**Hand-over after the visit to the roof-survey firm**

They survey roof steelwork and ducts in warehouses. Their pilots fly through video goggles and brush walls every day, which ends most of their present aircraft. They want an FPV quadcopter with propeller guards that takes the knock and flies on. Volume is 150 a year.

What they need:
- A flat wall, met from any side, touches a guard before a blade.
- Ready to fly, with antennas, it fits a case pocket 280 mm wide, 250 mm long and 180 mm high.
- At most 400 g with battery.
- 50 g of instrument strapped under the body, with room for 45 x 40 x 35 mm (length, width, height) while it stands on the floor.
- Full thrust of at least 2.5 times the loaded weight, in bursts of a few seconds. Six minutes on a pack.
- No lasting bend from 20 N sideways on a guard, 50 N on the nose, or 60 N upward at the front of the landing gear.
- Dry, dusty halls, 0 to 40 °C.
- Guards and landing gear changed on site with hand tools, without soldering.

What it must take, as they own it already:
- 3.5 inch three-blade propellers.
- Four-cell packs, 15.2 V, 1,100 mAh, 33 x 60 x 21 mm, 86 g, with XT30 plug.
- A camera 20 mm wide, with two M2 holes 6 mm apart in each side, to be set by hand from level to 20° up.
- Its video transmitter, 32.5 x 30.5 x 14.5 mm, with a 5.8 GHz mast antenna 110 mm long.
- An 868 MHz receiver with two dipoles, 145 and 133 mm long, which must lie across each other.

Cost aim: 500 euro to build, without battery, camera and video transmitter. They won't pay for large tooling. Processes and suppliers are open.

The designer's answer:

**What four small rotors must lift**

At the mass limit, with the instrument, the aircraft weighs 450 g or 4.4 N. Hover then takes 1.1 N a rotor, and 2.5 times the weight asks for 11 N in all. I give myself a take-off budget of 290 g, to keep a reserve.

I choose 1404 outrunners of 2,750 rpm/V, driving the propellers directly. That speed constant means 3.5 mN m per ampere. I reckon that a propeller at 28,000 rpm takes 0.034 N m, so 10 A, and gives 4 N. The winding then loses 10² x 0.35 = 35 W, which it bears for seconds only; the brief asks no more. The XT30 bears 30 A at its peak, so with all four at full throttle the speed controller holds each to 7 or 8 A and about 3 N. That makes 12 N, or 2.7 times the weight at the limit. Hover needs 0.034 x 1.1 / 4 = 0.009 N m, under half the rated 0.02. Diagonal rotors turn alike, so yaw can be steered apart from roll.

**Blades between two rails**

The rotors stand 139 mm apart across and 101 mm along. Along the body, 12 mm remain between the tips. Across, 50 mm remain for a body about 35 mm wide. A square of 139 mm would be 246 mm long over the guards, almost the whole case pocket, and would need 38 mm more spine.

I hang the motors under the arms. Above them, the blades would blow down onto the arms. Hung, they also share the plate's underside with the boards, so the motor wires never cross to the other half of the body. The price is that the blades turn 49 mm over the floor and depend on the landing gear.

Each guard has an upper and a lower rail, 30 mm apart, joined by three posts. The posts leave 5 mm to the blade tips. A moulded duct would be one piece, but a mould at, say, 6,000 euro puts 40 euro on each aircraft of the first year. Flat rails milled from sheet need no mould, and turned over they serve the other side, so four drawings make eight guards.

The upper guard's hub lies on the arm. Four 7 mm motor screws pass 1.5 mm of guard and 3 mm of arm, and fill the 2.5 mm motor foot. A 20 N push on the lower rail acts 31.5 mm below the upper one. One spoke, 3.1 x 1.5 mm, would see 630 N mm / 1.16 mm³ = 540 MPa, above the yield of 7075-T6 at about 500. The outer spokes, waisted to 2.4 mm, would see 700. So the lower rail has to tie the three posts together and bring in the other spokes.

Carbon laminate would be lighter and would spring back. The cost aim decides against it: the sheet costs several times as much and wears cutters quickly. I take 7075-T6 and remove weight where it does little. The 3 mm main plate has pockets 2.2 mm deep in its underside, inside a 2 mm rim. At the root of an arm's pocket, 4 N x 50 mm on about 7.8 mm³ gives 26 MPa. The pockets cost much of the arm's stiffness in twist; how the arms then vibrate in flight is still to be calculated.

**Standing up with something underneath**

The battery goes on top of the main plate, on a rubber pad under a strap. Below, it would take the instrument's room and the first blow of every landing.

Legs can't stand under the motors, because the propellers are there. Longer guard posts would put 30 N on the end of a 44 mm spoke: 1,320 N mm / 1.16 mm³, over 1,100 MPa. So I use two skids, 80 mm apart, on two arched bows under the body. From the loaded toe to the front bow is 68 mm, and a 4 x 2 mm tube sees 30 x 68 / 5.9 = 346 MPa. Aluminium 6061-T6 yields at about 276. Roll-wrapped carbon tube, at about 700 MPa, has a margin of two, and here the small length keeps its cost down. Toughened epoxy holds the tubes in the bows, and moulded silicone caps take the floor.

The bows are screwed to two short pieces of square bar under the 1.5 mm lower plate. The toe load tips the gear: the front bow pushes up with 60 x 95 / 26 = 219 N and the rear one pulls down with 159 N. Taken as a beam resting on the body posts, the lower plate would reach about 500 MPa beside the window just ahead of the gear. It can't bend that far, since the heads of the rear board screws stop it after 2.4 mm. I rely on that stop, which is still to be tested. Such a landing takes most of the room over the receiver, so the camera's lead runs beside it.

**What hangs where**

Five pieces have awkward shapes and small loads: the nose cradle, chin bumper, side antenna holder, mast holder and tail bracket. At 150 a year I print them in PA12 powder, without tooling. The chin bumper is held by four screws from below; the others slip over the 3.5 mm body posts or carry heat-set inserts.

The camera turns about its upper screws. Its lower ones run in curved slots from 0 to 25°, and friction holds the setting. One dipole lies across the chin, the other stands on the left side, raked 26°. Raked 35°, the video mast ends 156 mm over the floor; upright it would reach 172.

The speed controller and flight controller hang on silicone grommets from two rails under the main plate. The battery socket stands on the speed controller and comes up through a window. Forks in the nose cradle stop that end of the board when the pilot pushes the plug in. Three wires run under each arm, taped round it twice, and are soldered to the speed controller. The video unit and receiver lie on the lower plate and reach the flight controller by two plugs at the open right side. No soldered wire joins the halves.

The upper guards and motors go on the main plate first, then the boards, with the plate on its back for soldering. The belly is built separately, lifted 3 mm ahead of its place, pushed back so that the forks take the board, and held by six screws from above. Guard posts, lower guards, skids, propellers and battery follow. A lower guard comes off with three screws, an upper one with three more and the motor's four, and the gear with its four bow screws.

**Against the brief**

- Size: met, at 244 wide, 224 long and 156 mm high in a pocket of 280 x 250 x 180.
- Mass: the pieces add up to about 333 g before wires and the boards' components. That overruns my 290 g but leaves 67 g for these, so it meets 400 g; the scales must confirm it.
- Wall before blade: met for a flat wall, though in reverse the video mast touches first, 16 mm behind the guards, until its holder stands it steeper. A narrow post can still enter between the two front or the two rear guards; longer rails would stop it.
- Instrument: the room is met, with 55 mm between chin bumper and bow screws, 43 mm of height and 25 mm from the centreline to the side dipole. Its middle lies 19 mm ahead of the rotors' centre, which costs 0.49 x 19 / 50.5 = 0.2 N between front and rear pairs. Strapping through the belly windows is to be tested.
- Thrust: about 3 times the expected loaded weight, to be tested. The speed controller bears full throttle for seconds only.
- Six minutes: I estimate 4 A in hover at 290 g, so 6.5 A at the expected 400 g or so with the instrument. With 0.88 Ah used, that is 8 minutes; to be tested.
- Guard, 20 N: to be tested. I expect a lasting bend from about 30 N sideways, but already from about 20 N upward on a lower rail. Bent guards are replaced. I still have to work out whether a knock springs the posts into the blades, 5 mm away.
- Nose, 50 N: the front bar stays under 30 MPa, where PA12 bears about 45; the whole path is to be tested.
- Landing, 60 N: shared by both toes, the tube holds by calculation; on one toe it would see 692 MPa, too near its 700, and must be larger. The plate needs a calculation with its stop, and more thickness if that fails; bows, plate and bonds are to be tested.
- Camera tilt: the range is met, 0 to 25°; whether the friction yields to a hand yet holds in flight is to be tested. Dipoles across each other: met, at 87°.
- Their pack, propellers and video set: all have their places.
- Dust and heat: to be tested. The boards are open, so it stays a dry-weather aircraft, and they need a lacquer against dust, not specified yet.
- Changing guards and gear without soldering: met.
- 500 euro: not costed; quotes must be asked for. Sheet aluminium, guards that turn over, twelve equal guard posts and untooled prints serve it.

One more weak spot: the side dipole's tip hangs 4 mm over the floor and will find rough ground first, so its holder must carry it higher.

design.py (build123d, millimetres) builds the pieces and their assembly, and ends with product, the parts list, where each made piece names the folder of its shop programs. Its other words: bodies: what moves as one, the first standing still; joins: how the copies of a body hold; joints: a tree, each at 0 in the pose drawn; holds_by: the pair that keeps a setting, or hand, or load; stops: copies that meet at the end of a range; cables: drawn only; order: each copy with the way it comes from, and how far; show: about six seconds of the product at work; yearly: how many are made in a year; spec: the ratings, loads, sizes and flows of such a product; drives: what moves each axis; tools: tool points with their payload; balances: it walks, flies, swims or balances. Part 1 of 2:

FILE: design.py
"""Guarded 3.5 inch pusher quadcopter on skids. The nose points to -y, the aircraft's left side is +x."""
import math

from build123d import *


# ---- levels
SKID_Z = 4
DECK_TOP, DECK_T = 68.5, 3  # the main plate
BODY_H = 21  # between the plates
BELLY_T = 1.5  # the lower plate
DECK_LOW = DECK_TOP - DECK_T
BELLY_TOP = DECK_LOW - BODY_H
BELLY_LOW = BELLY_TOP - BELLY_T

# ---- fasteners
M2, M2_PITCH, M2_CLEAR, M2_HEAD, M2_SUNK_HEAD = 2, 0.4, 2.2, 3.8, 4.5
M16, M16_PITCH, M16_CLEAR, M16_HEAD = 1.6, 0.35, 1.8, 3
INSERT_HOLE, INSERT_L = 3, 3  # M2 heat-set insert: its 3.5 knurl melts 0.25 a side into the hole; drawn at the hole's size
POST_D, POST_THREAD, POST_DRILLED, POST_EDGE = 3.5, 6, 12, 0.2  # drilled on past the thread for lightness
PRINT_PLAY = 0.3
POST_BORE = POST_D + PRINT_PLAY  # in the printed pieces

# ---- rotors
ROTOR_X, ROTOR_Y = 69.5, 50.5
CORNERS = {"front left": (1, -1), "front right": (-1, -1), "rear right": (-1, 1), "rear left": (1, 1)}
SENSE = {"front left": -1, "front right": 1, "rear right": -1, "rear left": 1}  # +1 anticlockwise from above
BLADE_AT = {"front left": 23, "front right": 155, "rear right": -129, "rear left": -49}
MOTOR_PCD, MOTOR_CLOCK, MOTOR_RELIEF = 9, 7.5, 4  # 1404 motor foot: four M2 on a 9 mm circle
FOOT_T, BEARING_TUBE_D, BEARING_TUBE_L = 2.5, 5.5, 9.5
SHAFT_D, BEARING_D, BEARING_W, BEARING_AT = 1.5, 4, 2, (1, 7.5)  # bearings 681XZZ
STATOR_D, STATOR_AT, STATOR_H, TEETH, TOOTH_W, YOKE_D, SHOE_D = 14, 4.6, 4.4, 9, 1.2, 6.6, 12.2
COIL_R, COIL_L, COIL_T = 4.8, 2.4, 0.55
BELL_D, BELL_BORE, BELL_AT, BELL_SEAM, BELL_END = 18.1, 16.5, 4.6, 10.8, 11.8
AIR_GAP, MAGNETS, MAGNET_AT, MAGNET_H = 0.2, 12, 5, 4.5
PROP_SEAT, PROP_SCREWS = 13.7, 5  # T-mount: 1.5 mm shaft, two M2 screws 5 mm apart
PROP_HUB_D, PROP_HUB_H, PROP_PITCH, BLADES = 10, 5, 68, 3
BLADE = [(4.2, 5, 1.4, 0), (9, 8.5, 1.2, 0.2), (15, 12, 1.1, 0.6), (21, 13.2, 1, 0.9), (29, 11.4, 0.9, 0.4),
         (37, 8.2, 0.7, -0.2), (42, 5.4, 0.6, -0.6), (44.4, 2.6, 0.5, -1)]  # radius, chord, thickness, sweep
BLADE_STEEPEST = 40

# ---- guards; angles run from outboard toward the nearer end of the aircraft
GUARD_T, GUARD_GAP, GUARD_R, GUARD_W, POST_CIRCLE = 1.5, 30, 50.8, 3, 51.2
GUARD_HUB_R, GUARD_EYE_R, SPOKE_W, SPOKE_WAIST_AT, SPOKE_WAIST, SPOKE_WAIST_R = 7.2, 2.4, 3.1, 29, 0.35, 40
GUARD_FILLET, GUARD_END_R = 1.3, 0.9
FRONT_GUARD = dict(middle=20, spread=68.5, start=-62, end=119.5)
REAR_GUARD = dict(middle=17.5, spread=71, start=-67.5, end=109)

# ---- plates; outlines are (x, y, corner radius)
POST_X, POST_Y = 14, 50
SPINE = 15.5
DECK_ARM = [(14.5, 54.8, 10), (24, 52.4, 40), (50, 50.2, 50), (66.5, 58, 14), (81.6, 59, 2), (80.4, 53.4, 5), (74.6, 42.6, 6),
            (67, 42.9, 8), (62, 44.3, 10), (SPINE, 39.4, 8)]
DECK_NOSE = [(0, -55.3, 12), (8, -53.7, 10)]
DECK_WAVE = [(SPINE + 1.1, -27, 20), (SPINE, -21, 20)]
DECK_TAIL = [(7.5, 53.5, 4), (4.8, 45, 3.5)]  # notch for the mast sleeve
PLUG_Y, PLUG_W, PLUG_T, PLUG_PINS = -45.6, 10.2, 5.2, 5  # XT30
SLOT_X, SLOT_Y, SLOT_L, SLOT_W = 4.8, -31, 15, 3
DECK_WINDOWS = [(-13.5, 14, 14), (16, 22, 39)]  # y, width and length, under the battery
# Pockets in the underside lighten the aluminium plate; the motor wires run along those of the arms
POCKET_DEPTH, POCKET_RIM, POCKET_CORNER = 2.2, 2, 2
ARM_POCKET = (18, 62)  # x, from the body post to the motor's foot
SPINE_POCKETS = [(11.3, -38.5, 6, 15), (0, SLOT_Y, 4.6, SLOT_L), (0, 40.2, 13, 5.4)]  # x, y, width and length
NOSE_Y, CHIN_END = -79.4, -46.5
NOSE = [(7, NOSE_Y, 6), (10, -77.8, 3), (16.2, -77.8, 4.5)]
BELLY_SIDE = [(16.2, -55, 6), (17.3, -POST_Y, 5), (16.2, -45, 6), (16.2, -32, 8), (17.2, -27.5, 8), (16.2, -23, 8), (16.2, 44, 6),
              (17.6, POST_Y + 3.5, 3.2)]
NOSE_SCREW = (12.8, -73)
BELLY_SLOTS, BELLY_SLOT_Y, BELLY_SLOT = (-5, 0, 5), -59, (3, 14)
BELLY_WINDOWS = [(-37, 18, 18), (-15, 18, 20), (25, 18, 10), (42, 18, 8)]  # cooling air

# ---- nose
CAMERA_W, CAMERA_H, CAMERA_FRONT, CAMERA_BACK, CAMERA_CAP, HOOD_L = 20, 18.5, 10, 7, 2.5, 4.5
CAMERA_PIVOT, CAMERA_SCREWS = (-62.2, 58.8), 6
CAMERA_TILT, CAMERA_TILTS = 15, (0, 25)
CAMERA_THREAD, LENS_D, LENS_SEAT = 3.5, 12.2, 2.6
CHEEK_IN, CHEEK_WEB = (CAMERA_W + PRINT_PLAY) / 2, 1.2  # the screws draw the cheeks in
# sections of a cheek: y, height, and x of its inner face, foot, waist and shoulder
CHEEK = [(-75.5, 6.5, 11.9, 13.7, 13.9, 13.6), (-74.7, 9.2, 10.7, 14.8, 15.2, 14.5), (-73, 11.8, 9.7, 15.3, 16, 15.1), (-70.6, 14.2, 9.6, 15.4, 15.6, 14.3),
         (-67.6, 16.6, 9.6, 15.4, 14.1, 13.4), (-63.8, 18.4, 9.6, 15.4, 13.3, 13.2), (-59.5, 19.7, 9.6, 15.4, 13.3, 13.2), (-55.5, 21.2, 9.6, 15.5, 14.2, 14),
         (-52.3, 23, 9.6, 16.3, 16.2, 16), (-49.7, 23.5, 9.6, 16.7, 16.9, 16.7), (-47, 23.5, 9.6, 15.2, 15.4, 15.2)]
CHEEK_NOSE = ((-75.6, 3.8), (-72, 13))  # foot and top of the flat on a cheek's front
CHEEK_FLAT = [(13.2, -67, -55.6, 5.6), (17, -69.5, -51.6, 2.2)]  # floor and rim of the bevelled hollow in a cheek: x, front, rear, bottom
CHEEK_SCOOP = [(12.3, 2.7), (15.5, 6)]  # floor and rim of the scoop round the camera screws: x, radius
CRADLE_RAIL_H, CRADLE_RAIL_EDGE, CRADLE_WINDOW_Y, CRADLE_BOSS_R = 3.8, 1.9, -75.4, 3
FORK_IN, FORK_Y, FORK_L, FORK_PRONG, FORK_PLAY = 5.8, -48.9, 3.4, 3, 0.5  # stops for the board under the battery plug
CLOSING_SLIDE = 3  # the belly is lifted this far ahead of its place, then pushed back so that the forks take the board
CHIN_T, CHIN_SEAT_W, CHIN_SEAT_H, CHIN_FAIRING_L = 2, 7.4, 6.3, 16
CHIN_DIPOLE_Y, CHIN_DIPOLE_Z = -68, 40.4

# ---- antennas
DIPOLE_HUB_D, DIPOLE_WHIP_D, DIPOLE_CAP_D, DIPOLE_STUB = 4.8, 2, 4, 6.5
CHIN_DIPOLE = dict(half=72.5, hub=23, cap=15, feed=0)
SIDE_DIPOLE = dict(half=66.6, hub=19.5, cap=13.5, feed=-3.5)
SIDE_AT, SIDE_RAKE, SIDE_LEAN = (25.5, -15.5, 64), 26, 3  # the lower tip stands 4 over the floor, the hub 4 from the blades
HOLDER_W, HOLDER_FRONT, HOLDER_BACK, HOLDER_UP, HOLDER_DOWN, HOLDER_SLIT, HOLDER_SLIT_RISE = 10.4, 4, 3.2, 7.5, 11.5, 1, 20
HOLDER_CORNER, HOLDER_EDGE = 2, 1.3
HOLDER_GRIP, HOLDER_MOUTH = 0.3, 3.9  # the seat is this much under the dipole's rubber hub
HOLDER_SCREW_Y, RAIL_W, RAIL_T, TIE_BAR = (-17.8, -12.6), 5.6, 3.4, (3, 1.6)  # the two rails that carry the boards
HOLDER_WEB = [(SPINE + 0.4, [(-25.5, -10), (-14.5, -10), (-8.5, 1.5), (-18.5, 1.5)]), (19, [(-25, -9.6), (-15.7, -9.8), (-10, 2.8), (-17, 2.8)]),
              (22, [(-22, -8.5), (-17, -9.5), (-11.7, 3.8), (-16.2, 4.4)])]  # x, and corners in y and z: at the plate, at the crease and in the clip
MAST_FOOT, MAST_RAKE, MAST_D, MAST_L, MAST_HEAD_D, MAST_HEAD_L = (50.5, 60.5), 35, 4.2, 92.8, (16.8, 14.8), 18.6
MAST_SLEEVE_L, MAST_SLEEVE_D = 39.5, (8.4, 7.2)
MAST_PLAY = 0.2  # the mast is pushed in by hand, and the pinch screw takes this up
MAST_SLIT, MAST_SLIT_FROM, MAST_LUG_AT, MAST_LUG_D, MAST_LUG_W = 1.2, 7, (4.6, 20), 5.4, 6  # pinch clamp behind the sleeve
MAST_SCREW, MAST_BOSS_H = (9, 44.5), 4
SLEEVE_D, MAST_HOLDER_H, CROSS_BAR_T, MAST_PLUG_HOLE = 6, 9.6, 3.2, 3.2
TAIL_GAP, TAIL_W, TAIL_L, TAIL_H, TAIL_WALL, TAIL_DROOP = 2, 35.5, 17.5, 6.5, 2, 9
TAIL_BOSS_H = 5.2

# ---- skid gear
GEAR_Y, BOW_GAP, BOW_T = 25, 24, 2
SKID_X, SKID_D, SKID_BORE, SKID_FRONT, SKID_PLAY = 40, 4, 2, -64, 0.1  # epoxy fills the play in the bows
CAP_D, CAP_L, CAP_GRIP, CAP_BORE, CAP_EDGE = 2 * SKID_Z, 10.5, 7, 3.7, 1.2  # stretched over the tube
SKID_REAR = GEAR_Y + BOW_GAP / 2 + BOW_T + CAP_L  # the rear cap bears on the rear bow
BOW_OUT, BOW_IN, BOW_FOOT_R, BOW_SHOULDER = 44.4, 37, 3.9, 16
BOW_OUT_Z, BOW_IN_Z = -0.6, -2.2  # centres of the two arcs
BOW_HOLE_R, BOW_HOLE_Z, BOW_HOLE_FROM, BOW_HOLE_STEP, BOW_HOLES = 40.4, -1.6, 15, 7.65, (2.7, 3.6) * 4
BOW_SCREW_X, BOW_SCREW_DROP = 3.5, 4
SADDLE_L, SADDLE_BAR, SADDLE_SCREW_X = 20, 6.35, 7.5  # quarter inch square bar

# ---- inside the body
PATTERN, VIDEO_PATTERN = 20, 25.5  # boards: M2 on a 20 mm square; video unit: M1.6 on a 25.5 mm square
STACK_Y, VIDEO_Y = -17.5, 29
BOARD_T, BOARD_HOLE, GROMMET_D, GROMMET_LIP = 1.6, 3, 4.5, 2.5
GROMMET_L = BOARD_T + 2 * GROMMET_LIP
FC_Z = DECK_LOW - RAIL_T - GROMMET_LIP - BOARD_T  # both boards hang from the main plate, like the motors
ESC_Z = FC_Z - GROMMET_L
ESC_OUTLINE = [(7, -31.7, 1), (10.5, -27.8, 1), (15, -27.8, 1), (15, 26.5, 1), (4.4, 26.5, 1), (4.4, 24.1, 1)]
FC_OUTLINE = [(13.6, -14, 2), (13.6, 13.4, 1), (11.6, 13.4, 0.6), (11.6, 19, 1)]
PHASE_X, PHASE_Y, PHASE_PITCH, PHASE_HOLE = 13.3, 19.6, 4.1, 1.1  # wire holes of the speed controller
PLUG_PIN_D, PLUG_LEG_D, PLUG_LEG_HOLE = 2, 2.4, 2.7
CAPACITOR_AT, CAPACITOR_D, CAPACITOR_H, CAPACITOR_LIFT, CAPACITOR_LEADS, CAPACITOR_HOLE = (-5.2, -38.6), 8, 10, 1.5, 3.5, 0.8
ESC_LINK_X, FC_LINK_X, FC_VIDEO_X, FC_RADIO_X = 0, 5, -5.6, -7.5  # the JST-SH sockets on the rear edges
LINK_WAYS, VIDEO_WAYS, RADIO_WAYS = 7, 6, 4  # no plug fits another's socket
JST_PITCH, JST_AXIS, JST_MOUTH, JST_NOSE, JST_GRIP = 1, 1.46, 0.6, (0.5, 1.4, 1.3), (1, 1.6, 2.2)  # width beyond the contacts, length, height
UFL_D, UFL_H, UFL_CAP_D, UFL_CAP_H, UFL_TAIL = 2, 1.2, 2.6, 1.6, 3  # U.FL antenna socket and plug
CAMERA_LANE = 7.5  # x of the camera's lead where it passes beside the receiver; the room over the receiver closes in a landing
CAMERA_PLUG, CAMERA_PLUG_AT = (7, 4, 1.4), (CAMERA_LANE, 2.5)  # micro-coaxial plug, half sunk in the video unit's front
VIDEO_W, VIDEO_L, VIDEO_H, VIDEO_THREAD, VIDEO_SOCKET, VIDEO_WELL = 32.5, 30.5, 14.5, 3, (-8, 8), (14, 7, 1.5)
RECEIVER_W, RECEIVER_L, RECEIVER_H, RECEIVER_AT, TAPE_T = 14, 22, 3, (-5, 5.5), 0.5
RECEIVER_LEDGE, RECEIVER_BOARD_T, RECEIVER_SOCKETS = 8, 1, (5, 9)
PHASE_D, WIRE_D, COAX_D = 1.1, 0.7, 0.9  # motor wires 26 AWG, signal wires 30 AWG
TAPE_W, CLOTH_T = 9, 0.2
WIRE_TAPE = dict(at=(46.5, 47.15), turn=6, widths=(9, 9))  # where a wrap lies on its arm, and the arm's width at its two edges
ROOT_TAPE = dict(at=(32, 46.45), turn=0.6, widths=(11.5, 9.8))
ESC_TOP, FC_TOP, RECEIVER_LOW = ESC_Z + BOARD_T, FC_Z + BOARD_T, BELLY_TOP + TAPE_T
ESC_NOTCH, FC_REAR = STACK_Y + ESC_OUTLINE[-1][1], STACK_Y + FC_OUTLINE[-1][1]
VIDEO_FRONT, VIDEO_REAR, VIDEO_TOP = VIDEO_Y - VIDEO_L / 2, VIDEO_Y + VIDEO_L / 2, BELLY_TOP + VIDEO_H

# ---- battery
PACK_W, PACK_H, PACK_FRONT, PACK_REAR, PACK_CORNER, CELLS = 33, 21, -22.4, 37.4, 7, 4
PAD_W, PAD_L, PAD_T, PAD_CORNER = 28, 58, 1, 4
PACK_Y = (PACK_FRONT + PACK_REAR) / 2
STRAP_W, STRAP_T, STRAP_LAP, BUCKLE = 10, 0.7, 17, (2.2, 13, 4)
PACK_Z = DECK_TOP + PAD_T
PACK_LEAD_X, PACK_LEAD_D = 9, 2.9
SOCKET_LOW, SOCKET_TOP, PLUG_IN, PLUG_TOP = 58, 68.8, 6, 73.2
BALANCE_AT, BALANCE_RAKE, BALANCE, BALANCE_PITCH = (-0.8, -31.5, 78.4), 50, (13.2, 7.5, 4.1), 2.5

UP, DOWN = (Align.CENTER, Align.CENTER, Align.MIN), (Align.CENTER, Align.CENTER, Align.MAX)


def polar(radius, angle):
    return radius * math.cos(math.radians(angle)), radius * math.sin(math.radians(angle))


def both_sides(half):
    """A whole outline from its +x half."""
    return half + [(-x, y, r) for x, y, r in reversed(half) if x]


def rounded(corners):
    """A face from corners (x, y, radius)."""
    with BuildSketch() as face:
        Polygon(*[c[:2] for c in corners], align=None)
        for x, y, radius in corners:
            if radius:
                fillet(face.vertices().sort_by_distance((x, y, 0))[0], radius)
    return face.sketch if face.face().normal_at().Z > 0 else Sketch([-face.face()])


def square(centre_y, side=PATTERN):
    return [(sx * side / 2, centre_y + sy * side / 2) for sx, sy in CORNERS.values()]


def post_angles(guard):
    return [guard["middle"] + k * guard["spread"] for k in (-1, 0, 1)]


MOTOR_HOLES = [polar(MOTOR_PCD / 2, 45 + MOTOR_CLOCK + 90 * k) for k in range(4)]
BODY_POSTS = [(sx * POST_X, sy * POST_Y) for sx, sy in CORNERS.values()]
NOSE_SCREWS = [(sx * NOSE_SCREW[0], NOSE_SCREW[1]) for sx in (1, -1)]
HOLDER_SCREWS = [(sx * PATTERN / 2, y) for sx in (1, -1) for y in HOLDER_SCREW_Y]
MAST_SCREWS = [(sx * MAST_SCREW[0], MAST_SCREW[1]) for sx in (1, -1)]
VIDEO_SCREWS = square(VIDEO_Y, VIDEO_PATTERN)
SADDLES = [GEAR_Y + way * (BOW_GAP - SADDLE_BAR) / 2 for way in (-1, 1)]
SADDLE_SCREWS = [(sx * SADDLE_SCREW_X, y) for y in SADDLES for sx in (1, -1)]
PHASE_HOLES = {name: [(sx * PHASE_X, sy * (PHASE_Y + k * PHASE_PITCH)) for k in (-1, 0, 1)] for name, (sx, sy) in CORNERS.items()}
PLUG_HOLES = [(sx * PLUG_PINS / 2, PLUG_Y - STACK_Y) for sx in (1, -1)]
CAPACITOR_HOLES = [(CAPACITOR_AT[0], CAPACITOR_AT[1] - STACK_Y + sy * CAPACITOR_LEADS / 2) for sy in (1, -1)]
SIDE_PLACE = Pos(*SIDE_AT) * Rot(-SIDE_RAKE, -SIDE_LEAN, 0)
MAST_PLACE = Pos(0, *MAST_FOOT) * Rot(-MAST_RAKE, 0, 0)
CAMERA_PLACE = Pos(0, *CAMERA_PIVOT) * Rot(-CAMERA_TILT, 0, 0)
BALANCE_PLACE = Pos(*BALANCE_AT) * Rot(-BALANCE_RAKE, 0, 0)



def deck_outline():
    front = [(x, -y, r) for x, y, r in DECK_ARM]
    return rounded(both_sides(DECK_NOSE + front + DECK_WAVE + DECK_ARM[::-1] + DECK_TAIL))


def deck_pockets():
    """One along each arm, inside an even rim, and four in the spine."""
    root, tip = ARM_POCKET
    with BuildSketch() as pockets:
        add(deck_outline())
        with Locations((root - POCKET_RIM, 0)):
            Rectangle(tip - root + 2 * POCKET_RIM, 2 * ROTOR_Y, align=(Align.MIN, Align.MIN), mode=Mode.INTERSECT)
        offset(amount=-POCKET_RIM - POCKET_CORNER)
        offset(amount=POCKET_CORNER)  # rounds the corners
        mirror(about=Plane.XZ)
        for x, y, width, length in SPINE_POCKETS:
            with Locations((x, y)):
                RectangleRounded(width, length, POCKET_CORNER)
        mirror(about=Plane.YZ)
    return pockets.sketch


def make_main_plate():
    with BuildPart() as plate:
        with BuildSketch():
            add(deck_outline())
            with Locations((0, PLUG_Y)):
                RectangleRounded(PLUG_W + 0.8, PLUG_T + 0.8, 1.2, mode=Mode.SUBTRACT)
            with Locations((SLOT_X, SLOT_Y), (-SLOT_X, SLOT_Y)):
                SlotOverall(SLOT_L, SLOT_W, rotation=90, mode=Mode.SUBTRACT)
            for y, width, length in DECK_WINDOWS:
                with Locations((0, y)):
                    RectangleRounded(width, length, 3, mode=Mode.SUBTRACT)
        extrude(amount=DECK_T)
        extrude(deck_pockets(), amount=POCKET_DEPTH, dir=(0, 0, 1), mode=Mode.SUBTRACT)
        for sx, sy in CORNERS.values():
            with Locations((sx * ROTOR_X, sy * ROTOR_Y)):
                Hole(MOTOR_RELIEF / 2)
                with Locations(*[(sx * x, sy * y) for x, y in MOTOR_HOLES]):
                    Hole(M2_CLEAR / 2)
        with Locations(*BODY_POSTS, *MAST_SCREWS):
            Hole(M2_CLEAR / 2)
        with Locations(*[(x, y, DECK_T) for x, y in HOLDER_SCREWS]):
            CounterSinkHole(M2_CLEAR / 2, M2_SUNK_HEAD / 2, counter_sink_angle=90)
    return plate.part


def make_lower_plate():
    with BuildPart() as plate:
        with BuildSketch():
            add(rounded(both_sides(NOSE + BELLY_SIDE)))
            with Locations(*[(x, BELLY_SLOT_Y) for x in BELLY_SLOTS]):
                SlotOverall(*BELLY_SLOT[::-1], rotation=90, mode=Mode.SUBTRACT)
            for y, width, length in BELLY_WINDOWS:
                with Locations((0, y)):
                    RectangleRounded(width, length, 3, mode=Mode.SUBTRACT)
        extrude(amount=BELLY_T)
        with Locations(*BODY_POSTS, *NOSE_SCREWS, (0, POST_Y)):
            Hole(M2_CLEAR / 2)
        with Locations(*VIDEO_SCREWS):
            Hole(M16_CLEAR / 2)
        with Locations(*[(x, y, BELLY_T) for x, y in SADDLE_SCREWS]):  # flush under the video unit
            CounterSinkHole(M2_CLEAR / 2, M2_SUNK_HEAD / 2, counter_sink_angle=90)
    return plate.part


def guard_outline(guard, spokes):
    """The rail with an eye at each post; with spokes, also the hub that lies on the arm."""
    inner, outer = GUARD_R - GUARD_W / 2, GUARD_R + GUARD_W / 2
    start, middle, end = guard["start"], guard["middle"], guard["end"]
    with BuildSketch() as outline:
        with BuildLine():
            for radius in (inner, outer):
                ThreePointArc(polar(radius, start), polar(radius, middle), polar(radius, end))
            for angle in (start, end):
                Line(polar(inner, angle), polar(outer, angle))
        make_face()
        fillet(outline.vertices(), GUARD_END_R)
        with Locations(*[polar(POST_CIRCLE, a) for a in post_angles(guard)]):
            Circle(GUARD_EYE_R)
        if spokes:
            Circle(GUARD_HUB_R)
            for angle in post_angles(guard):
                with Locations(Rot(0, 0, angle)):
                    Rectangle(GUARD_R, SPOKE_W, align=(Align.MIN, Align.CENTER))
        fillet(inside_corners(outline.face()), GUARD_FILLET)
        if spokes:
            for angle in post_angles(guard)[::2]:
                with Locations(Rot(0, 0, angle)):
                    add(spoke_waist(), mode=Mode.SUBTRACT)
    return outline.sketch


def spoke_waist():
    with BuildSketch() as waist:
        with Locations(*[(SPOKE_WAIST_AT, side * (SPOKE_W / 2 - SPOKE_WAIST + SPOKE_WAIST_R)) for side in (1, -1)]):
            Circle(SPOKE_WAIST_R)
        with Locations((SPOKE_WAIST_AT, 0)):
            Rectangle(SPOKE_WAIST_AT, SPOKE_W + 1, mode=Mode.INTERSECT)
    return waist.sketch


def inside_corners(face):
    """The vertices at which two edges meet at an angle."""
    def ways(vertex):
        at = Vector(vertex)
        return [e.tangent_at(k) for e in face.edges() for k in (0, 1) if (e.position_at(k) - at).length < 1e-5]
    return [v for v in face.vertices() if abs(ways(v)[0].dot(ways(v)[1])) < 0.999]


def guard_plate(guard, spokes):
    with BuildPart() as plate:
        extrude(guard_outline(guard, spokes), amount=GUARD_T / 2, both=True)  # turned over for the other side
        with Locations(*[polar(POST_CIRCLE, a) for a in post_angles(guard)]):
            Hole(M2_CLEAR / 2)
        if spokes:
            with Locations(*MOTOR_HOLES):
                Hole(M2_CLEAR / 2)
    return plate.part


def make_front_upper_guard():
    return guard_plate(FRONT_GUARD, spokes=True)


def make_rear_upper_guard():
    return guard_plate(REAR_GUARD, spokes=True)


def make_front_lower_guard():
    return guard_plate(FRONT_GUARD, spokes=False)


def make_rear_lower_guard():
    return guard_plate(REAR_GUARD, spokes=False)


def make_skid_bow():
    """Drawn flat: y is the height over the floor."""
    with BuildPart() as bow:
        with BuildSketch() as outline:
            with Locations((0, BOW_OUT_Z)):
                Circle(BOW_OUT)
            with Locations((0, BELLY_LOW)):
                Trapezoid(2 * BOW_SHOULDER + 8, 5, 50, align=(Align.CENTER, Align.MAX))
            with Locations((0, BOW_IN_Z)):
                Circle(BOW_IN, mode=Mode.SUBTRACT)
            with Locations((0, SKID_Z)):
                Rectangle(2 * BOW_OUT, BELLY_LOW - SKID_Z, align=(Align.CENTER, Align.MIN), mode=Mode.INTERSECT)
            with BuildLine():
                for side in (1, -1):
                    heel, toe = (side * math.sqrt(r ** 2 - (SKID_Z - z) ** 2) for r, z in ((BOW_IN, BOW_IN_Z), (BOW_OUT, BOW_OUT_Z)))
                    Line((heel, SKID_Z), (toe, SKID_Z))
                    ThreePointArc((heel, SKID_Z), ((heel + toe) / 2, SKID_Z - BOW_FOOT_R), (toe, SKID_Z))
            for foot in Wire.combine(outline.pending_edges):
                add(Face(foot))
            fillet([v for v in outline.vertices() if BELLY_LOW - 5 < v.Y < BELLY_LOW - 1 and abs(v.X) > BOW_SHOULDER], 6)
        extrude(amount=BOW_T)
        for side in (1, -1):
            with Locations((side * SKID_X, SKID_Z)):
                Hole((SKID_D + SKID_PLAY) / 2)
            with Locations((side * BOW_SCREW_X, BELLY_LOW - BOW_SCREW_DROP)):
                Hole(M2_CLEAR / 2)
            for k, size in enumerate(BOW_HOLES):
                x, y = polar(BOW_HOLE_R, 90 - side * (BOW_HOLE_FROM + k * BOW_HOLE_STEP))
                with Locations((x, BOW_HOLE_Z + y)):
                    Hole(size / 2)
    return bow.part


def make_skid_saddle():
    """Under the lower plate, z = 0 there; a bow is screwed to its side."""
    with BuildPart() as saddle:
        Box(SADDLE_L, SADDLE_BAR, SADDLE_BAR, align=DOWN)
        with GridLocations(2 * SADDLE_SCREW_X, 0, 2, 1):
            Hole(M2 / 2)
        with Locations(*[Pos(side * BOW_SCREW_X, 0, -BOW_SCREW_DROP) * Rot(90, 0, 0) for side in (1, -1)]):
            Hole(M2 / 2)
    return saddle.part


# ---- turned pieces

def post(length):
    with BuildPart() as rod:
        Cylinder(POST_D / 2, length, align=UP)
        chamfer(rod.edges().filter_by(GeomType.CIRCLE), POST_EDGE)
        with Locations(Pos(0, 0, length), Rot(180, 0, 0)):
            Cylinder(M2 / 2, POST_THREAD, align=DOWN, mode=Mode.SUBTRACT)
            Cylinder((M2 - M2_PITCH) / 2, POST_DRILLED, align=DOWN, mode=Mode.SUBTRACT)
    return rod.part


def make_guard_post():
    return post(GUARD_GAP)


def make_body_post():
    return post(BODY_H)



def nose_outline():
    return rounded(both_sides(NOSE + [BELLY_SIDE[0], (17.3, -POST_Y + 0.5, 3), (15.6, CHIN_END, 2)]))


def tilt_slot(width):
    """The arc about the camera's pivot in which its lower screw runs."""
    with BuildSketch() as slot:
        with BuildLine(mode=Mode.PRIVATE) as arc:
            CenterArc((0, 0), CAMERA_SCREWS, -90 - CAMERA_TILTS[1], CAMERA_TILTS[1] - CAMERA_TILTS[0])
        SlotArc(arc.edge(), width)
    return slot.sketch


def make_nose_cradle():
    """Stands on the lower plate, z = 0 there."""
    pivot = (CAMERA_PIVOT[0], CAMERA_PIVOT[1] - BELLY_TOP)
    with BuildPart() as cheek:
        for y, high, inner, foot, waist, shoulder in CHEEK:
            crest = (inner + shoulder) / 2
            points = [(crest, 0.8), (inner, 1.8), (inner, 0.45 * high), (inner, 0.8 * high), (crest, high), (shoulder, 0.82 * high),
                      (waist, 0.62 * high), (waist, 0.4 * high), (foot, 1.8)]
            with BuildSketch(Plane.XZ.offset(-y)):
                add(Face(Wire([Edge.make_spline(points, periodic=True, parameters=list(range(len(points) + 1)))])))
        loft()
        with BuildSketch(Plane.YZ):
            foot, top = (Vector(*corner) for corner in CHEEK_NOSE)
            Polygon(foot, 2 * top - foot, (NOSE_Y, BODY_H), (NOSE_Y, foot.Y), align=None)
        extrude(amount=POST_X + 4, mode=Mode.SUBTRACT)
        for x, front, rear, bottom in CHEEK_FLAT:
            with BuildSketch(Plane.YZ.offset(x)):
                add(rounded([(front, bottom, 1), (rear, bottom, 1), (rear, BODY_H + 4, 1), (front, BODY_H + 4, 1)]))
        loft(mode=Mode.SUBTRACT)
        for x, radius in CHEEK_SCOOP:
            with BuildSketch(Plane.YZ.offset(x)):
                with Locations(Pos(*pivot) * Rot(0, 0, -90 - sum(CAMERA_TILTS) / 2) * Pos(CAMERA_SCREWS / 2, 0)):
                    SlotCenterToCenter(CAMERA_SCREWS, 2 * radius)
        loft(mode=Mode.SUBTRACT)
    with BuildPart() as cradle:
        extrude(nose_outline(), amount=CRADLE_RAIL_H)
        fillet(cradle.edges().group_by(Axis.Z)[-1], CRADLE_RAIL_EDGE)
        add(cheek.part)
        mirror(cheek.part, Plane.YZ)
        with Locations(*BODY_POSTS[:2]):
            Cylinder(CRADLE_BOSS_R - 0.3, BODY_H, align=UP)
        split(bisect_by=Plane.XY.offset(BODY_H - PRINT_PLAY), keep=Keep.BOTTOM)
        split(bisect_by=Plane.XY)
        with Locations((0, CRADLE_WINDOW_Y)):
            Box(2 * CHEEK_IN, -CRADLE_WINDOW_Y, BODY_H, align=(Align.CENTER, Align.MIN, Align.MIN), mode=Mode.SUBTRACT)
        reach, slot = CHEEK_IN - FORK_IN, BOARD_T + 2 * FORK_PLAY
        with Locations((0, FORK_Y, ESC_Z + BOARD_T / 2 - BELLY_TOP)):
            with GridLocations(2 * FORK_IN + reach + 1, 0, 2, 1):
                Box(reach + 1, FORK_L, slot + 2 * FORK_PRONG)
            Box(2 * CHEEK_IN, FORK_L, slot, mode=Mode.SUBTRACT)
        with BuildSketch(Plane.YZ):
            with Locations(pivot):
                Circle(M2_CLEAR / 2)
                add(tilt_slot(M2_CLEAR))
        extrude(amount=POST_X + 2, both=True, mode=Mode.SUBTRACT)
        for way in (1, -1):
            with BuildSketch(Plane.YZ.offset(way * (CHEEK_IN + CHEEK_WEB))):  # the heads lie sunk
                with Locations(pivot):
                    Circle(M2_HEAD / 2 + 0.4)
                    add(tilt_slot(M2_HEAD + 0.8))
            extrude(amount=way * POST_X, mode=Mode.SUBTRACT)
        with Locations(*BODY_POSTS[:2]):
            Hole(POST_BORE / 2)
        with Locations(*NOSE_SCREWS):
            Cylinder(INSERT_HOLE / 2, INSERT_L + 2.5, align=UP, mode=Mode.SUBTRACT)
    return cradle.part


def make_chin_bumper():
    """Hangs under the lower plate, z = 0 there; the chin dipole lies trapped in its channel."""
    axis_z, seat_r = CHIN_DIPOLE_Z - BELLY_LOW, DIPOLE_HUB_D / 2 + 0.1
    with BuildPart() as bumper:
        extrude(nose_outline(), amount=-CHIN_T)
        fillet(bumper.edges().group_by(Axis.Z)[0], 0.6)
        with BuildSketch(Plane.YZ):
            with Locations((CHIN_DIPOLE_Y, -CHIN_SEAT_H / 2 - 0.25)):
                RectangleRounded(CHIN_SEAT_W, CHIN_SEAT_H - 0.5, 1.5)
        extrude(amount=NOSE[-1][0] - 0.2, both=True)
        with BuildSketch(Plane.XZ.offset(-CHIN_DIPOLE_Y)):  # fairing under the feed stub
            with Locations((0, -CHIN_SEAT_H / 2 - 0.25)):
                RectangleRounded(CHIN_SEAT_W, CHIN_SEAT_H - 0.5, 1.5)
        extrude(amount=-CHIN_FAIRING_L)
        for plane, reach in ((Plane.YZ.shift_origin((0, CHIN_DIPOLE_Y, 0)), dict(amount=POST_X + 4, both=True)),
                             (Plane.XZ.offset(-CHIN_DIPOLE_Y), dict(amount=1.2 - CHIN_FAIRING_L))):
            with BuildSketch(plane):
                with Locations((0, axis_z + seat_r)):
                    SlotCenterToCenter(2 * seat_r, 2 * seat_r, rotation=90)
            extrude(**reach, mode=Mode.SUBTRACT)
        with Locations(*BODY_POSTS[:2], *NOSE_SCREWS):
            Hole(M2_CLEAR / 2)
        with Locations(*[(x, y, -CHIN_T) for x, y in NOSE_SCREWS]):
            Cylinder(M2_HEAD / 2 + 0.2, CHIN_SEAT_H, align=DOWN, mode=Mode.SUBTRACT)
    return bumper.part


def make_side_holder():
    """Hangs under the main plate, z = 0 there, and carries the boards; the dipole is pressed in from behind, its stub through the front."""
    place, rail_x = Pos(0, 0, -DECK_LOW) * SIDE_PLACE, PATTERN / 2
    with BuildPart() as clip:
        with BuildSketch(Plane.XZ.offset(-HOLDER_BACK)):
            with Locations((0, (HOLDER_UP - HOLDER_DOWN) / 2)):
                RectangleRounded(HOLDER_W, HOLDER_UP + HOLDER_DOWN, HOLDER_CORNER)
        extrude(amount=HOLDER_FRONT + HOLDER_BACK)
        fillet(clip.faces().sort_by(Axis.Y)[0].edges(), HOLDER_EDGE)
    with BuildPart() as seat:
        Cylinder((DIPOLE_HUB_D - HOLDER_GRIP) / 2, 4 * HOLDER_UP)
        with BuildSketch():  # mouth with a lead-in
            add(rounded(both_sides([(HOLDER_MOUTH / 2, 0, 0), (HOLDER_MOUTH / 2, HOLDER_BACK / 2, 0), (DIPOLE_HUB_D / 2 + 0.4, HOLDER_BACK + 0.5, 0)])))
        extrude(amount=2 * HOLDER_UP, both=True)
        with Locations((0, 0, SIDE_DIPOLE["feed"])):
            Cone(DIPOLE_HUB_D / 2 - 0.2, 1.6, DIPOLE_STUB, rotation=(90, 0, 0), align=UP)  # wedges the stub, against sliding and twisting
            with Locations(Rot(0, -HOLDER_SLIT_RISE, 0)):  # the lead is laid in this slit; it runs right through, as PA12 doesn't stretch
                Box(HOLDER_W, 3 * HOLDER_FRONT, HOLDER_SLIT, align=(Align.MIN, Align.CENTER, Align.CENTER))
        with Locations((HOLDER_W / 2, -1.2, 0)):
            Box(2, HOLDER_SLIT, 4 * HOLDER_UP)
    with BuildPart() as holder:
        with BuildSketch():
            with Locations((rail_x, STACK_Y), (-rail_x, STACK_Y)):
                SlotCenterToCenter(PATTERN, RAIL_W, rotation=90)
            with Locations((rail_x, sum(HOLDER_SCREW_Y) / 2)):
                Rectangle(SPINE + 2 - rail_x, 7.6, align=(Align.MIN, Align.CENTER))
        extrude(amount=-RAIL_T)
        with Locations((0, STACK_Y + PATTERN / 2)):
            Box(PATTERN, *TIE_BAR, align=DOWN)
        for x, web in HOLDER_WEB:
            with BuildSketch(Plane.YZ.offset(x)):
                add(rounded([(y, z, 1) for y, z in web]))
        loft(ruled=True)
        add(place * clip.part)
        add(place * seat.part, mode=Mode.SUBTRACT)
        with Locations(*HOLDER_SCREWS, *square(STACK_Y)):
            Hole(INSERT_HOLE / 2)
    return holder.part


def make_mast_holder():
    """Screwed under the main plate, z = 0 there, and located by the rear posts, y = 0 there."""
    place, bosses = Pos(0, -POST_Y, -DECK_LOW) * MAST_PLACE, [(x, y - POST_Y) for x, y in MAST_SCREWS]
    bore = (MAST_D + MAST_PLAY) / 2
    with BuildPart() as sleeve:
        Cone(MAST_SLEEVE_D[0] / 2, MAST_SLEEVE_D[1] / 2, MAST_SLEEVE_L, align=UP)
        with BuildSketch(Plane.YZ):
            with Locations(MAST_LUG_AT):
                Circle(MAST_LUG_D / 2)
                Rectangle(MAST_LUG_AT[0], MAST_LUG_D, align=(Align.MAX, Align.CENTER))
        extrude(amount=MAST_LUG_W / 2, both=True)
    with BuildPart() as room:
        with Locations((0, 0, 1.5)):
            Cylinder(bore, MAST_SLEEVE_L, align=UP)
        with Locations((0, 0, MAST_SLEEVE_L)):
            Cone(bore, MAST_D / 2 + 0.4, 0.6, align=DOWN)
        Cylinder(MAST_PLUG_HOLE / 2, MAST_HOLDER_H)  # the lead and its plug pass the shoulder
        with Locations((0, 0, MAST_SLIT_FROM)):
            Box(MAST_SLIT, 2 * MAST_LUG_D, MAST_SLEEVE_L, align=(Align.CENTER, Align.MIN, Align.MIN))
        with Locations(Pos(0, *MAST_LUG_AT) * Rot(0, 90, 0)):
            Cylinder(M2_CLEAR / 2, 2 * MAST_LUG_W)
        with Locations(*[Pos(side * MAST_LUG_W / 2, *MAST_LUG_AT) * Rot(0, side * 90, 0) for side in (1, -1)]):
            Cylinder(MAST_LUG_D / 2 - 0.1, 2, align=UP)  # seats for head and nut
    with BuildPart() as holder:
        with BuildSketch():
            with GridLocations(2 * POST_X, 0, 2, 1):
                Circle(SLEEVE_D / 2)
            Rectangle(2 * POST_X, CROSS_BAR_T)
        extrude(amount=-MAST_HOLDER_H)
        with BuildSketch():
            with Locations(*bosses):
                Circle(SLEEVE_D / 2)
                Rectangle(SLEEVE_D, POST_Y - MAST_SCREW[1], align=(Align.CENTER, Align.MIN))
        extrude(amount=-MAST_BOSS_H)
        add(place * sleeve.part)
        add(place * room.part, mode=Mode.SUBTRACT)
        with GridLocations(2 * POST_X, 0, 2, 1):
            Hole(POST_BORE / 2)
        with Locations(*bosses):
            Hole(INSERT_HOLE / 2)
    return holder.part


def make_tail_bracket():
    """An open bumper frame on the rear posts, screwed to the lower plate; z = 0 there, y = 0 at the posts."""
    top = BODY_H - MAST_HOLDER_H - PRINT_PLAY
    with BuildPart() as bracket:
        with BuildSketch(Plane.XY.offset(TAIL_GAP)):
            with GridLocations(2 * POST_X, 0, 2, 1):
                Circle(SLEEVE_D / 2 + 0.1)
        extrude(amount=top - TAIL_GAP)
        with Locations((0, 0, TAIL_GAP)):
            Box(2 * POST_X, CROSS_BAR_T, CROSS_BAR_T, align=UP)
        Cylinder(SLEEVE_D / 2, TAIL_BOSS_H, align=UP)
        Hole(INSERT_HOLE / 2)
        with BuildSketch(Plane(Pos(0, 0, top - 0.3) * Rot(-TAIL_DROOP, 0, 0))):
            add(rounded(both_sides([(POST_X + 2.4, 0.5, 0), (TAIL_W / 2, TAIL_L, 1)])))
            add(rounded(both_sides([(POST_X - 2.4, 0, 0), (POST_X + 2.6 - TAIL_WALL, 4, 0), (TAIL_W / 2 - TAIL_WALL, TAIL_L - TAIL_WALL, 1)])), mode=Mode.SUBTRACT)
        extrude(amount=-TAIL_H)
        with GridLocations(2 * POST_X, 0, 2, 1):
            Hole(POST_BORE / 2)
    return bracket.part



def make_skid_cap():
    with BuildPart() as cap:
        Cylinder(CAP_D / 2, CAP_L, align=UP)
        fillet(cap.edges().group_by(Axis.Z)[-1], CAP_D / 2 - 0.3)
        fillet(cap.edges().group_by(Axis.Z)[0], CAP_EDGE)
        Cone(SKID_D / 2 + 0.3, CAP_BORE / 2, 0.5, align=UP, mode=Mode.SUBTRACT)
        Cylinder(CAP_BORE / 2, CAP_GRIP, align=UP, mode=Mode.SUBTRACT)
    return cap.part


# ---- circuit boards, each about the middle of its four holes; vias and the USB socket's holes are left to the layout

def circuit_board(outline, holes):
    with BuildPart() as board:
        extrude(rounded(both_sides(outline)), amount=BOARD_T)
        for size, places in [(BOARD_HOLE, square(0)), *holes]:
            with Locations(*places):
                Hole(size / 2)
    return board.part


def make_speed_controller():
    return circuit_board(ESC_OUTLINE, [(PHASE_HOLE, sum(PHASE_HOLES.values(), [])), (PLUG_LEG_HOLE, PLUG_HOLES), (CAPACITOR_HOLE, CAPACITOR_HOLES)])


def make_flight_controller():
    return circuit_board(FC_OUTLINE, [])


# ---- the bought motor, hanging from its foot at z = 0; its leads leave toward -x

def make_motor_base():
    with BuildPart() as base:
        with BuildSketch():
            for angle in (45, 135):
                SlotCenterToCenter(MOTOR_PCD, 3.6, rotation=angle)
            Circle(MOTOR_PCD / 2 - 0.5)
        extrude(amount=-FOOT_T)
        Box(MOTOR_PCD - 2, 4, 1.6, align=(Align.MAX, Align.CENTER, Align.MAX))  # lead clamp
        Cylinder(BEARING_TUBE_D / 2, BEARING_TUBE_L, align=DOWN)
        Hole(BEARING_D / 2 - 0.5)
        Cylinder(BEARING_D / 2, BEARING_AT[0] + BEARING_W, align=DOWN, mode=Mode.SUBTRACT)
        with Locations((0, 0, -BEARING_AT[1])):
            Cylinder(BEARING_D / 2, BEARING_W, align=DOWN, mode=Mode.SUBTRACT)
        with PolarLocations(MOTOR_PCD / 2, 4, 45):
            Hole(M2 / 2)
    return base.part


def make_motor_bearing():
    with BuildPart() as bearing:
        Cylinder(BEARING_D / 2, BEARING_W, align=DOWN)
        Hole(SHAFT_D / 2 + 0.01)
        chamfer(bearing.edges().filter_by(GeomType.CIRCLE), 0.1)
    return bearing.part


def make_motor_stator():
    with BuildPart() as stator:
        with BuildSketch(Plane.XY.offset(-STATOR_AT)):
            Circle(STATOR_D / 2)
            Circle(SHOE_D / 2, mode=Mode.SUBTRACT)
            with PolarLocations(STATOR_D / 2, TEETH, 180 / TEETH):
                Rectangle(3, 0.6, mode=Mode.SUBTRACT)
            with PolarLocations(COIL_R, TEETH):
                Rectangle(3.4, TOOTH_W)
            Circle(YOKE_D / 2)
            Circle(BEARING_TUBE_D / 2, mode=Mode.SUBTRACT)
        extrude(amount=-STATOR_H)
    return stator.part


def make_motor_winding():
    with BuildPart() as coil:
        with BuildSketch(Plane.YZ.offset(COIL_R).shift_origin((COIL_R, 0, -STATOR_AT - STATOR_H / 2))):
            RectangleRounded(TOOTH_W + 2 * COIL_T, STATOR_H + 2 * COIL_T, COIL_T)
            Rectangle(TOOTH_W, STATOR_H, mode=Mode.SUBTRACT)
        extrude(amount=COIL_L / 2, both=True)
    with BuildPart() as winding:
        with PolarLocations(0, TEETH):
            add(coil.part)
        with BuildSketch(Plane.XY.offset(-STATOR_AT - STATOR_H - 0.1)):  # the links from coil to coil
            Circle(COIL_R - 0.4)
            Circle(COIL_R - 1, mode=Mode.SUBTRACT)
        extrude(amount=-COIL_T)
    return winding.part


def make_motor_bell():
    with BuildPart() as bell:
        with BuildSketch(Plane.XZ):
            outer, inner = BELL_D / 2, BELL_BORE / 2
            Polygon((inner, -BELL_AT), (inner, -BELL_END), (outer - 0.5, -BELL_END), (outer, -BELL_END + 0.5), (outer, -BELL_SEAM - 0.1),
                    (outer - 0.15, -BELL_SEAM), (outer, -BELL_SEAM + 0.1), (outer, -BELL_AT), align=None)
        revolve(axis=Axis.Z)
    return bell.part


def make_motor_magnets():
    with BuildPart() as magnets:
        with BuildSketch(Plane.XY.offset(-MAGNET_AT)):
            Circle(BELL_BORE / 2)
            Circle(STATOR_D / 2 + AIR_GAP, mode=Mode.SUBTRACT)
            with PolarLocations(BELL_BORE / 2 - 1.2, MAGNETS):
                Rectangle(2, 0.6, mode=Mode.SUBTRACT)
        extrude(amount=-MAGNET_H)
    return magnets.part


def make_motor_cap():
    with BuildPart() as cap:
        with BuildSketch(Plane.XZ):
            Polygon((SHAFT_D / 2, -BEARING_TUBE_L - 0.1), (SHAFT_D / 2, -PROP_SEAT), (4, -PROP_SEAT), (BELL_BORE / 2, -BELL_END - 0.5),
                    (BELL_BORE / 2, -BELL_SEAM), (1.3, -BELL_SEAM), (1.3, -BEARING_TUBE_L - 0.1), align=None)
        revolve(axis=Axis.Z)
        with BuildSketch():  # air windows between three spokes
            Circle(BELL_BORE / 2 - 0.8)
            Circle(4.3, mode=Mode.SUBTRACT)
            with PolarLocations(BELL_BORE / 4, 3):
                Rectangle(BELL_BORE / 2, 2.4, mode=Mode.SUBTRACT)
        extrude(amount=-PROP_SEAT, mode=Mode.SUBTRACT)
        with GridLocations(0, PROP_SCREWS, 1, 2):
            Hole(M2 / 2)
    return cap.part

def make_motor_shaft():
    with BuildPart() as shaft:
        with Locations((0, 0, -0.1)):
            Cylinder(SHAFT_D / 2, PROP_SEAT + PROP_HUB_H - 0.1, align=DOWN)
        chamfer(shaft.edges().filter_by(GeomType.CIRCLE), 0.15)
        with Locations((0, 0, -BEARING_AT[0] + 0.05)):
            Cylinder(1.4, 0.3, align=UP)  # retaining clip
    return shaft.part


# ---- other bought units

def propeller(sense):
    """Three blades, 3.5 inch; the hub's upper face lies at z = 0 and the thrust points up."""
    with BuildPart() as blade:
        for radius, chord, thick, sweep in BLADE:
            angle = min(math.degrees(math.atan(PROP_PITCH / (2 * math.pi * radius))), BLADE_STEEPEST)
            with BuildSketch(Plane((radius, sense * sweep, -PROP_HUB_H / 2), (0, *polar(1, sense * angle)), (1, 0, 0))):
                with BuildLine():
                    tail, nose = (-sense * chord / 2, 0), (sense * chord / 2, 0)
                    Spline(tail, (-sense * chord / 6, 0.9 * thick), (sense * chord / 4, thick), nose)
                    Spline(tail, (-sense * chord / 6, 0.1 * thick), (sense * chord / 4, 0), nose)
                make_face()
        loft()
    with BuildPart() as prop:
        Cylinder(PROP_HUB_D / 2, PROP_HUB_H, align=DOWN)
        with PolarLocations(0, BLADES):
            add(blade.part)
        Hole(SHAFT_D / 2)
        with GridLocations(0, PROP_SCREWS, 1, 2):
            Hole(M2_CLEAR / 2)
    return prop.part


def make_propeller_cw():
    return propeller(-1)


def make_propeller_ccw():
    return propeller(1)


def make_camera():
    """About its pivot; it looks along -y."""
    face = Plane.XZ.shift_origin((0, 0, -CAMERA_SCREWS / 2))
    with BuildPart() as camera:
        with BuildSketch(face.offset(-CAMERA_BACK)) as case:
            Rectangle(CAMERA_W, CAMERA_H)
            chamfer(case.vertices(), 3)
        extrude(amount=CAMERA_BACK + CAMERA_FRONT - HOOD_L)
        with BuildSketch(face.offset(-CAMERA_BACK)):
            RectangleRounded(CAMERA_W - 5, CAMERA_H - 4, 2)
        extrude(amount=-CAMERA_CAP)
        with BuildSketch(face.offset(CAMERA_FRONT - HOOD_L)):
            Circle(CAMERA_W / 2 - 0.2)
        extrude(amount=HOOD_L)
        with BuildSketch(face.offset(CAMERA_FRONT - HOOD_L)):  # bayonet lugs for a filter
            Circle(CAMERA_W / 2 + 0.9)
            with PolarLocations(CAMERA_W / 2, 4):
                Rectangle(6, 10, mode=Mode.SUBTRACT)
            Rectangle(CAMERA_W - 0.2, CAMERA_W - 0.2, mode=Mode.INTERSECT)
        extrude(amount=HOOD_L - 0.8)
        with Locations(face.offset(CAMERA_FRONT)):
            Cone(7.8, 8.8, 1, align=DOWN, mode=Mode.SUBTRACT)
            Cylinder(7.1, 0.8, align=DOWN)
            Cylinder(7.1, 1.2, align=DOWN)
            Cylinder(LENS_D / 2 + 0.03, LENS_SEAT, align=DOWN, mode=Mode.SUBTRACT)
        with Locations(*[(side * CAMERA_W / 2, 0, z) for side in (1, -1) for z in (0, -CAMERA_SCREWS)]):
            Cylinder(M2 / 2, 2 * CAMERA_THREAD, rotation=(0, 90, 0), mode=Mode.SUBTRACT)
    return camera.part


def make_camera_lens():
    with BuildPart() as lens:
        with BuildSketch(Plane.XZ):
            with BuildLine():
                Polyline((0, LENS_SEAT - 1), (0, 0), (LENS_D / 2, 0), (LENS_D / 2, 0.8), (LENS_D / 4, 0.5))
                TangentArc((0, LENS_SEAT - 1), (LENS_D / 4, 0.5), tangent=(1, 0))
            make_face()
        revolve(axis=Axis.Z)
    return lens.part


def jst_size(size, ways):
    return size[0] + ways * JST_PITCH, *size[1:]


def jst_socket(ways):
    """The room for a plug's nose, about the socket's mouth."""
    width, depth, height = jst_size(JST_NOSE, ways)
    with BuildPart() as room:
        Box(width + 0.1, 2 * depth, height + 0.1)
    return room.part


def make_video_unit():
    well_w, well_l, well_depth = VIDEO_WELL
    with BuildPart() as unit:
        with BuildSketch():
            RectangleRounded(VIDEO_W, VIDEO_L, 2.5)
        extrude(amount=VIDEO_H)
        chamfer(unit.edges().group_by(Axis.Z)[-1], 0.6)
        with Locations((0, -well_l / 2, VIDEO_H)):
            with GridLocations(3, 0, 7, 1):
                Box(1.4, VIDEO_L - well_l - 5, 1.6, mode=Mode.SUBTRACT)  # cooling grooves
        with Locations((0, (VIDEO_L - well_l) / 2, VIDEO_H - well_depth)):
            Box(well_w, well_l, well_depth, align=UP, mode=Mode.SUBTRACT)
            Cylinder(UFL_D / 2, UFL_H, align=UP)  # antenna socket
        with Locations(Pos(-VIDEO_W / 2, *VIDEO_SOCKET) * Rot(0, 0, 90)):
            add(jst_socket(VIDEO_WAYS), mode=Mode.SUBTRACT)  # supply and serial line, at the body's open side
        with Locations((CAMERA_PLUG_AT[0], -VIDEO_L / 2, CAMERA_PLUG_AT[1])):
            Box(CAMERA_PLUG[0] + 0.1, CAMERA_PLUG[1], CAMERA_PLUG[2] + 0.1, mode=Mode.SUBTRACT)
        with Locations(*square(0, VIDEO_PATTERN)):
            Cylinder(M16 / 2, VIDEO_THREAD, align=UP, mode=Mode.SUBTRACT)
    return unit.part


def make_receiver():
    """Lies across the body: its JST-SH socket faces the open side, its two antenna sockets face up."""
    with BuildPart() as receiver:
        Box(RECEIVER_L, RECEIVER_W, RECEIVER_H, align=UP)
        fillet(receiver.edges().filter_by(Axis.X), 0.4)
        with Locations((RECEIVER_L / 2, 0, RECEIVER_BOARD_T)):
            Box(2 * RECEIVER_LEDGE, RECEIVER_W, RECEIVER_H, align=UP, mode=Mode.SUBTRACT)
        with Locations(*[(x, 0, RECEIVER_BOARD_T) for x in RECEIVER_SOCKETS]):
            Cylinder(UFL_D / 2, UFL_H, align=UP)
        with Locations(Pos(-RECEIVER_L / 2, 0, RECEIVER_H / 2) * Rot(0, 0, 90)):
            add(jst_socket(RADIO_WAYS), mode=Mode.SUBTRACT)
    return receiver.part


def tape_wrap(widths):
    """Wound round an arm and its three motor wires, and stuck to itself; z = 0 under the arm."""
    half, deep = 1.5 * PHASE_D + 0.15, PHASE_D + 0.2
    with BuildPart() as tape:
        for grow, mode in ((CLOTH_T, Mode.ADD), (0, Mode.SUBTRACT)):
            for side, width in zip((-1, 1), widths):
                with BuildSketch(Plane.YZ.offset(side * TAPE_W / 2)):
                    add(rounded(both_sides([(half + grow / 4, -deep - grow, 0), (width / 2 + grow, -0.6 * grow, 0), (width / 2 + grow, DECK_T + grow, 0)])))
            loft(mode=mode)
    return tape.part


def make_wire_tape():
    return tape_wrap(WIRE_TAPE["widths"])


def make_root_tape():
    return tape_wrap(ROOT_TAPE["widths"])


def make_receiver_tape():
    with BuildPart() as tape:
        Box(RECEIVER_L - 2, RECEIVER_W - 2, TAPE_T, align=UP)
    return tape.part


SKID_L = SKID_REAR - SKID_FRONT - 2 * (CAP_L - CAP_GRIP)


def make_skid():
    with BuildPart() as skid:
        Cylinder(SKID_D / 2, SKID_L, align=UP)
        chamfer(skid.edges().filter_by(GeomType.CIRCLE), 0.3)
        Hole(SKID_BORE / 2)
    return skid.part


def dipole(half, hub, cap, feed):
    """Along z, its feed stub toward -y."""
    with BuildPart() as antenna:
        with BuildSketch(Plane.XZ):
            add(rounded([(0, 0, 0), (DIPOLE_HUB_D / 2, 0, 0), (DIPOLE_HUB_D / 2, hub, 0.6), (DIPOLE_WHIP_D / 2, hub, 0), (DIPOLE_WHIP_D / 2, half - cap, 0),
                         (DIPOLE_CAP_D / 2, half - cap, 0.7), (DIPOLE_CAP_D / 2, half, 1.8), (0, half, 0)]))
        revolve(axis=Axis.Z)
        mirror(about=Plane.XY)
        with Locations((0, 0, feed)):
            Cone(DIPOLE_HUB_D / 2 - 0.1, 1.7, DIPOLE_STUB, rotation=(90, 0, 0), align=UP)
    return antenna.part


def make_chin_dipole():
    return dipole(**CHIN_DIPOLE)


def make_side_dipole():
    return dipole(**SIDE_DIPOLE)


def make_video_antenna():
    with BuildPart() as antenna:
        with Locations((0, 0, MAST_L)):
            Cone(MAST_HEAD_D[0] / 2, MAST_HEAD_D[1] / 2, MAST_HEAD_L, align=UP)
        fillet(antenna.edges().group_by(Axis.Z)[-1], 1)
        with Locations((0, 0, 1.5)):
            Cylinder(MAST_D / 2, MAST_L, align=UP)
    return antenna.part


def make_battery():
    with BuildPart() as pack:
        extrude(rounded(both_sides([(PACK_W / 2, PACK_FRONT, PACK_CORNER), (PACK_W / 2, PACK_REAR, 1)])), amount=PACK_H)
        fillet(pack.edges().filter_by(Axis.Z, reverse=True), 0.8)
        with Locations((0, PACK_REAR, PACK_H)):
            with GridLocations(PACK_W / CELLS, 0, CELLS - 1, 1):  # the seams between the cells
                Box(0.6, PACK_REAR - PACK_FRONT - PACK_CORNER, 0.6, rotation=(0, 45, 0), align=(Align.CENTER, Align.MAX, Align.CENTER), mode=Mode.SUBTRACT)
    return pack.part


def make_battery_pad():
    with BuildPart() as pad:
        with BuildSketch():
            RectangleRounded(PAD_W, PAD_L, PAD_CORNER)
        extrude(amount=PAD_T)
    return pad.part


def make_battery_strap():
    """Drawn tight round the pack and the main plate, z = 0 under the plate; buckle and lap lie on the right side."""
    top, side = PACK_Z + PACK_H - DECK_LOW, PACK_W / 2
    with BuildPart() as strap:
        with BuildSketch(Plane.XZ):
            for grow, mode in ((STRAP_T, Mode.ADD), (0, Mode.SUBTRACT)):
                add(rounded(both_sides([(SPINE + 0.8 * grow, -grow, grow), (side + grow, DECK_T + PAD_T, 0), (side + grow, top + grow, 0.8 + grow)])), mode=mode)
        extrude(amount=STRAP_W / 2, both=True)
        with Locations((-side - STRAP_T, 0, top - 2)):
            Box(STRAP_T, STRAP_W, STRAP_LAP, align=(Align.MAX, Align.CENTER, Align.MAX))
        with Locations((-side, 0, top - STRAP_LAP)):
            Box(*BUCKLE, align=(Align.MAX, Align.CENTER, Align.MAX))
    return strap.part


def plug_section(inset):
    """XT30: square at the plus pole, keyed by two corners at the minus pole."""
    w, t = PLUG_W / 2 - inset, PLUG_T / 2 - inset
    return rounded([(w, -t, 0.4), (w, t, 0.4), (1.2 - w, t, 0), (-w, t - 1.2, 0), (-w, 1.2 - t, 0), (1.2 - w, -t, 0)])


def make_battery_socket():
    """z = 0 on the speed controller."""
    with BuildPart() as socket:
        with BuildSketch(Plane.XY.offset(SOCKET_LOW - ESC_TOP)):
            add(plug_section(0))
        extrude(amount=SOCKET_TOP - SOCKET_LOW)
        with BuildSketch(Plane.XY.offset(SOCKET_TOP - ESC_TOP)):
            add(plug_section(0.6))
        extrude(amount=-PLUG_IN, mode=Mode.SUBTRACT)
        with Locations((0, 0, SOCKET_TOP - PLUG_IN - ESC_TOP)):
            with GridLocations(PLUG_PINS, 0, 2, 1):
                Cylinder(PLUG_PIN_D / 2 + 0.02, PLUG_IN - 1, align=UP)  # split pins, sprung a little over size
        with Locations((0, 0, -BOARD_T - 0.6)):
            with GridLocations(PLUG_PINS, 0, 2, 1):
                Cylinder(PLUG_LEG_D / 2, SOCKET_LOW - ESC_Z + 0.6, align=UP)
    return socket.part


def make_battery_plug():
    with BuildPart() as plug:
        with BuildSketch():
            RectangleRounded(PLUG_W + 0.2, PLUG_T + 0.2, 0.5)
        extrude(amount=PLUG_TOP - SOCKET_TOP)
        chamfer(plug.edges().group_by(Axis.Z)[0], 0.4)
        extrude(plug_section(0.65), amount=-PLUG_IN)
        with GridLocations(PLUG_PINS, 0, 2, 1):
            Cylinder(PLUG_PIN_D / 2, PLUG_IN, align=DOWN, mode=Mode.SUBTRACT)
        with Locations((0, 0, PLUG_TOP - SOCKET_TOP)):
            Box(PLUG_W - 1.4, PLUG_T - 1.4, 2.5, align=DOWN, mode=Mode.SUBTRACT)  # the leads are soldered in this well
    return plug.part


def make_balance_plug():
    width, length, height = BALANCE
    with BuildPart() as plug:
        Box(width, length, height)
        with Locations((0, length / 2, 0)):
            Box(width + 1.6, 0.8, height + 0.8, align=(Align.CENTER, Align.MAX, Align.CENTER))
        with Locations((0, 0, height / 2)):
            with GridLocations(3 * BALANCE_PITCH, 0, 2, 1):
                Box(0.8, length - 1, 1)  # keys
        with Locations((0, -length / 2, 0)):
            with GridLocations(BALANCE_PITCH, 0, CELLS + 1, 1):
                Box(1.1, 3, 1.1, mode=Mode.SUBTRACT)
                with Locations((0, length / 2, height / 2)):
                    Box(1, 2.4, 0.8, mode=Mode.SUBTRACT)  # windows for the contacts' barbs
    return plug.part


def jst_plug(ways):
    """JST-SH; the socket's mouth lies at y = 0, the wires leave toward +y."""
    with BuildPart() as plug:
        Box(*jst_size(JST_NOSE, ways), align=(Align.CENTER, Align.MAX, Align.CENTER))
        Box(*jst_size(JST_GRIP, ways), align=(Align.CENTER, Align.MIN, Align.CENTER))
        with GridLocations(JST_PITCH, 0, ways, 1):
            Cylinder(WIRE_D / 2, 3 * JST_GRIP[1], rotation=(90, 0, 0), mode=Mode.SUBTRACT)
    return plug.part


def make_link_plug():
    return jst_plug(LINK_WAYS)


def make_video_plug():
    return jst_plug(VIDEO_WAYS)


def make_radio_plug():
    return jst_plug(RADIO_WAYS)


def make_camera_plug():
    with BuildPart() as plug:
        Box(*CAMERA_PLUG)
        chamfer(plug.edges().filter_by(Axis.Z), 0.4)
    return plug.part


def make_antenna_plug():
    """U.FL; z = 0 at the foot of its socket, the lead leaves toward -y."""
    with BuildPart() as plug:
        Cylinder(UFL_CAP_D / 2, UFL_CAP_H, align=UP)
        with Locations((0, 0, UFL_CAP_H)):
            Box(1.4, UFL_TAIL, 1.2, align=(Align.CENTER, Align.MAX, Align.MAX))
        Cylinder(UFL_D / 2, UFL_H, align=UP, mode=Mode.SUBTRACT)
    return plug.part
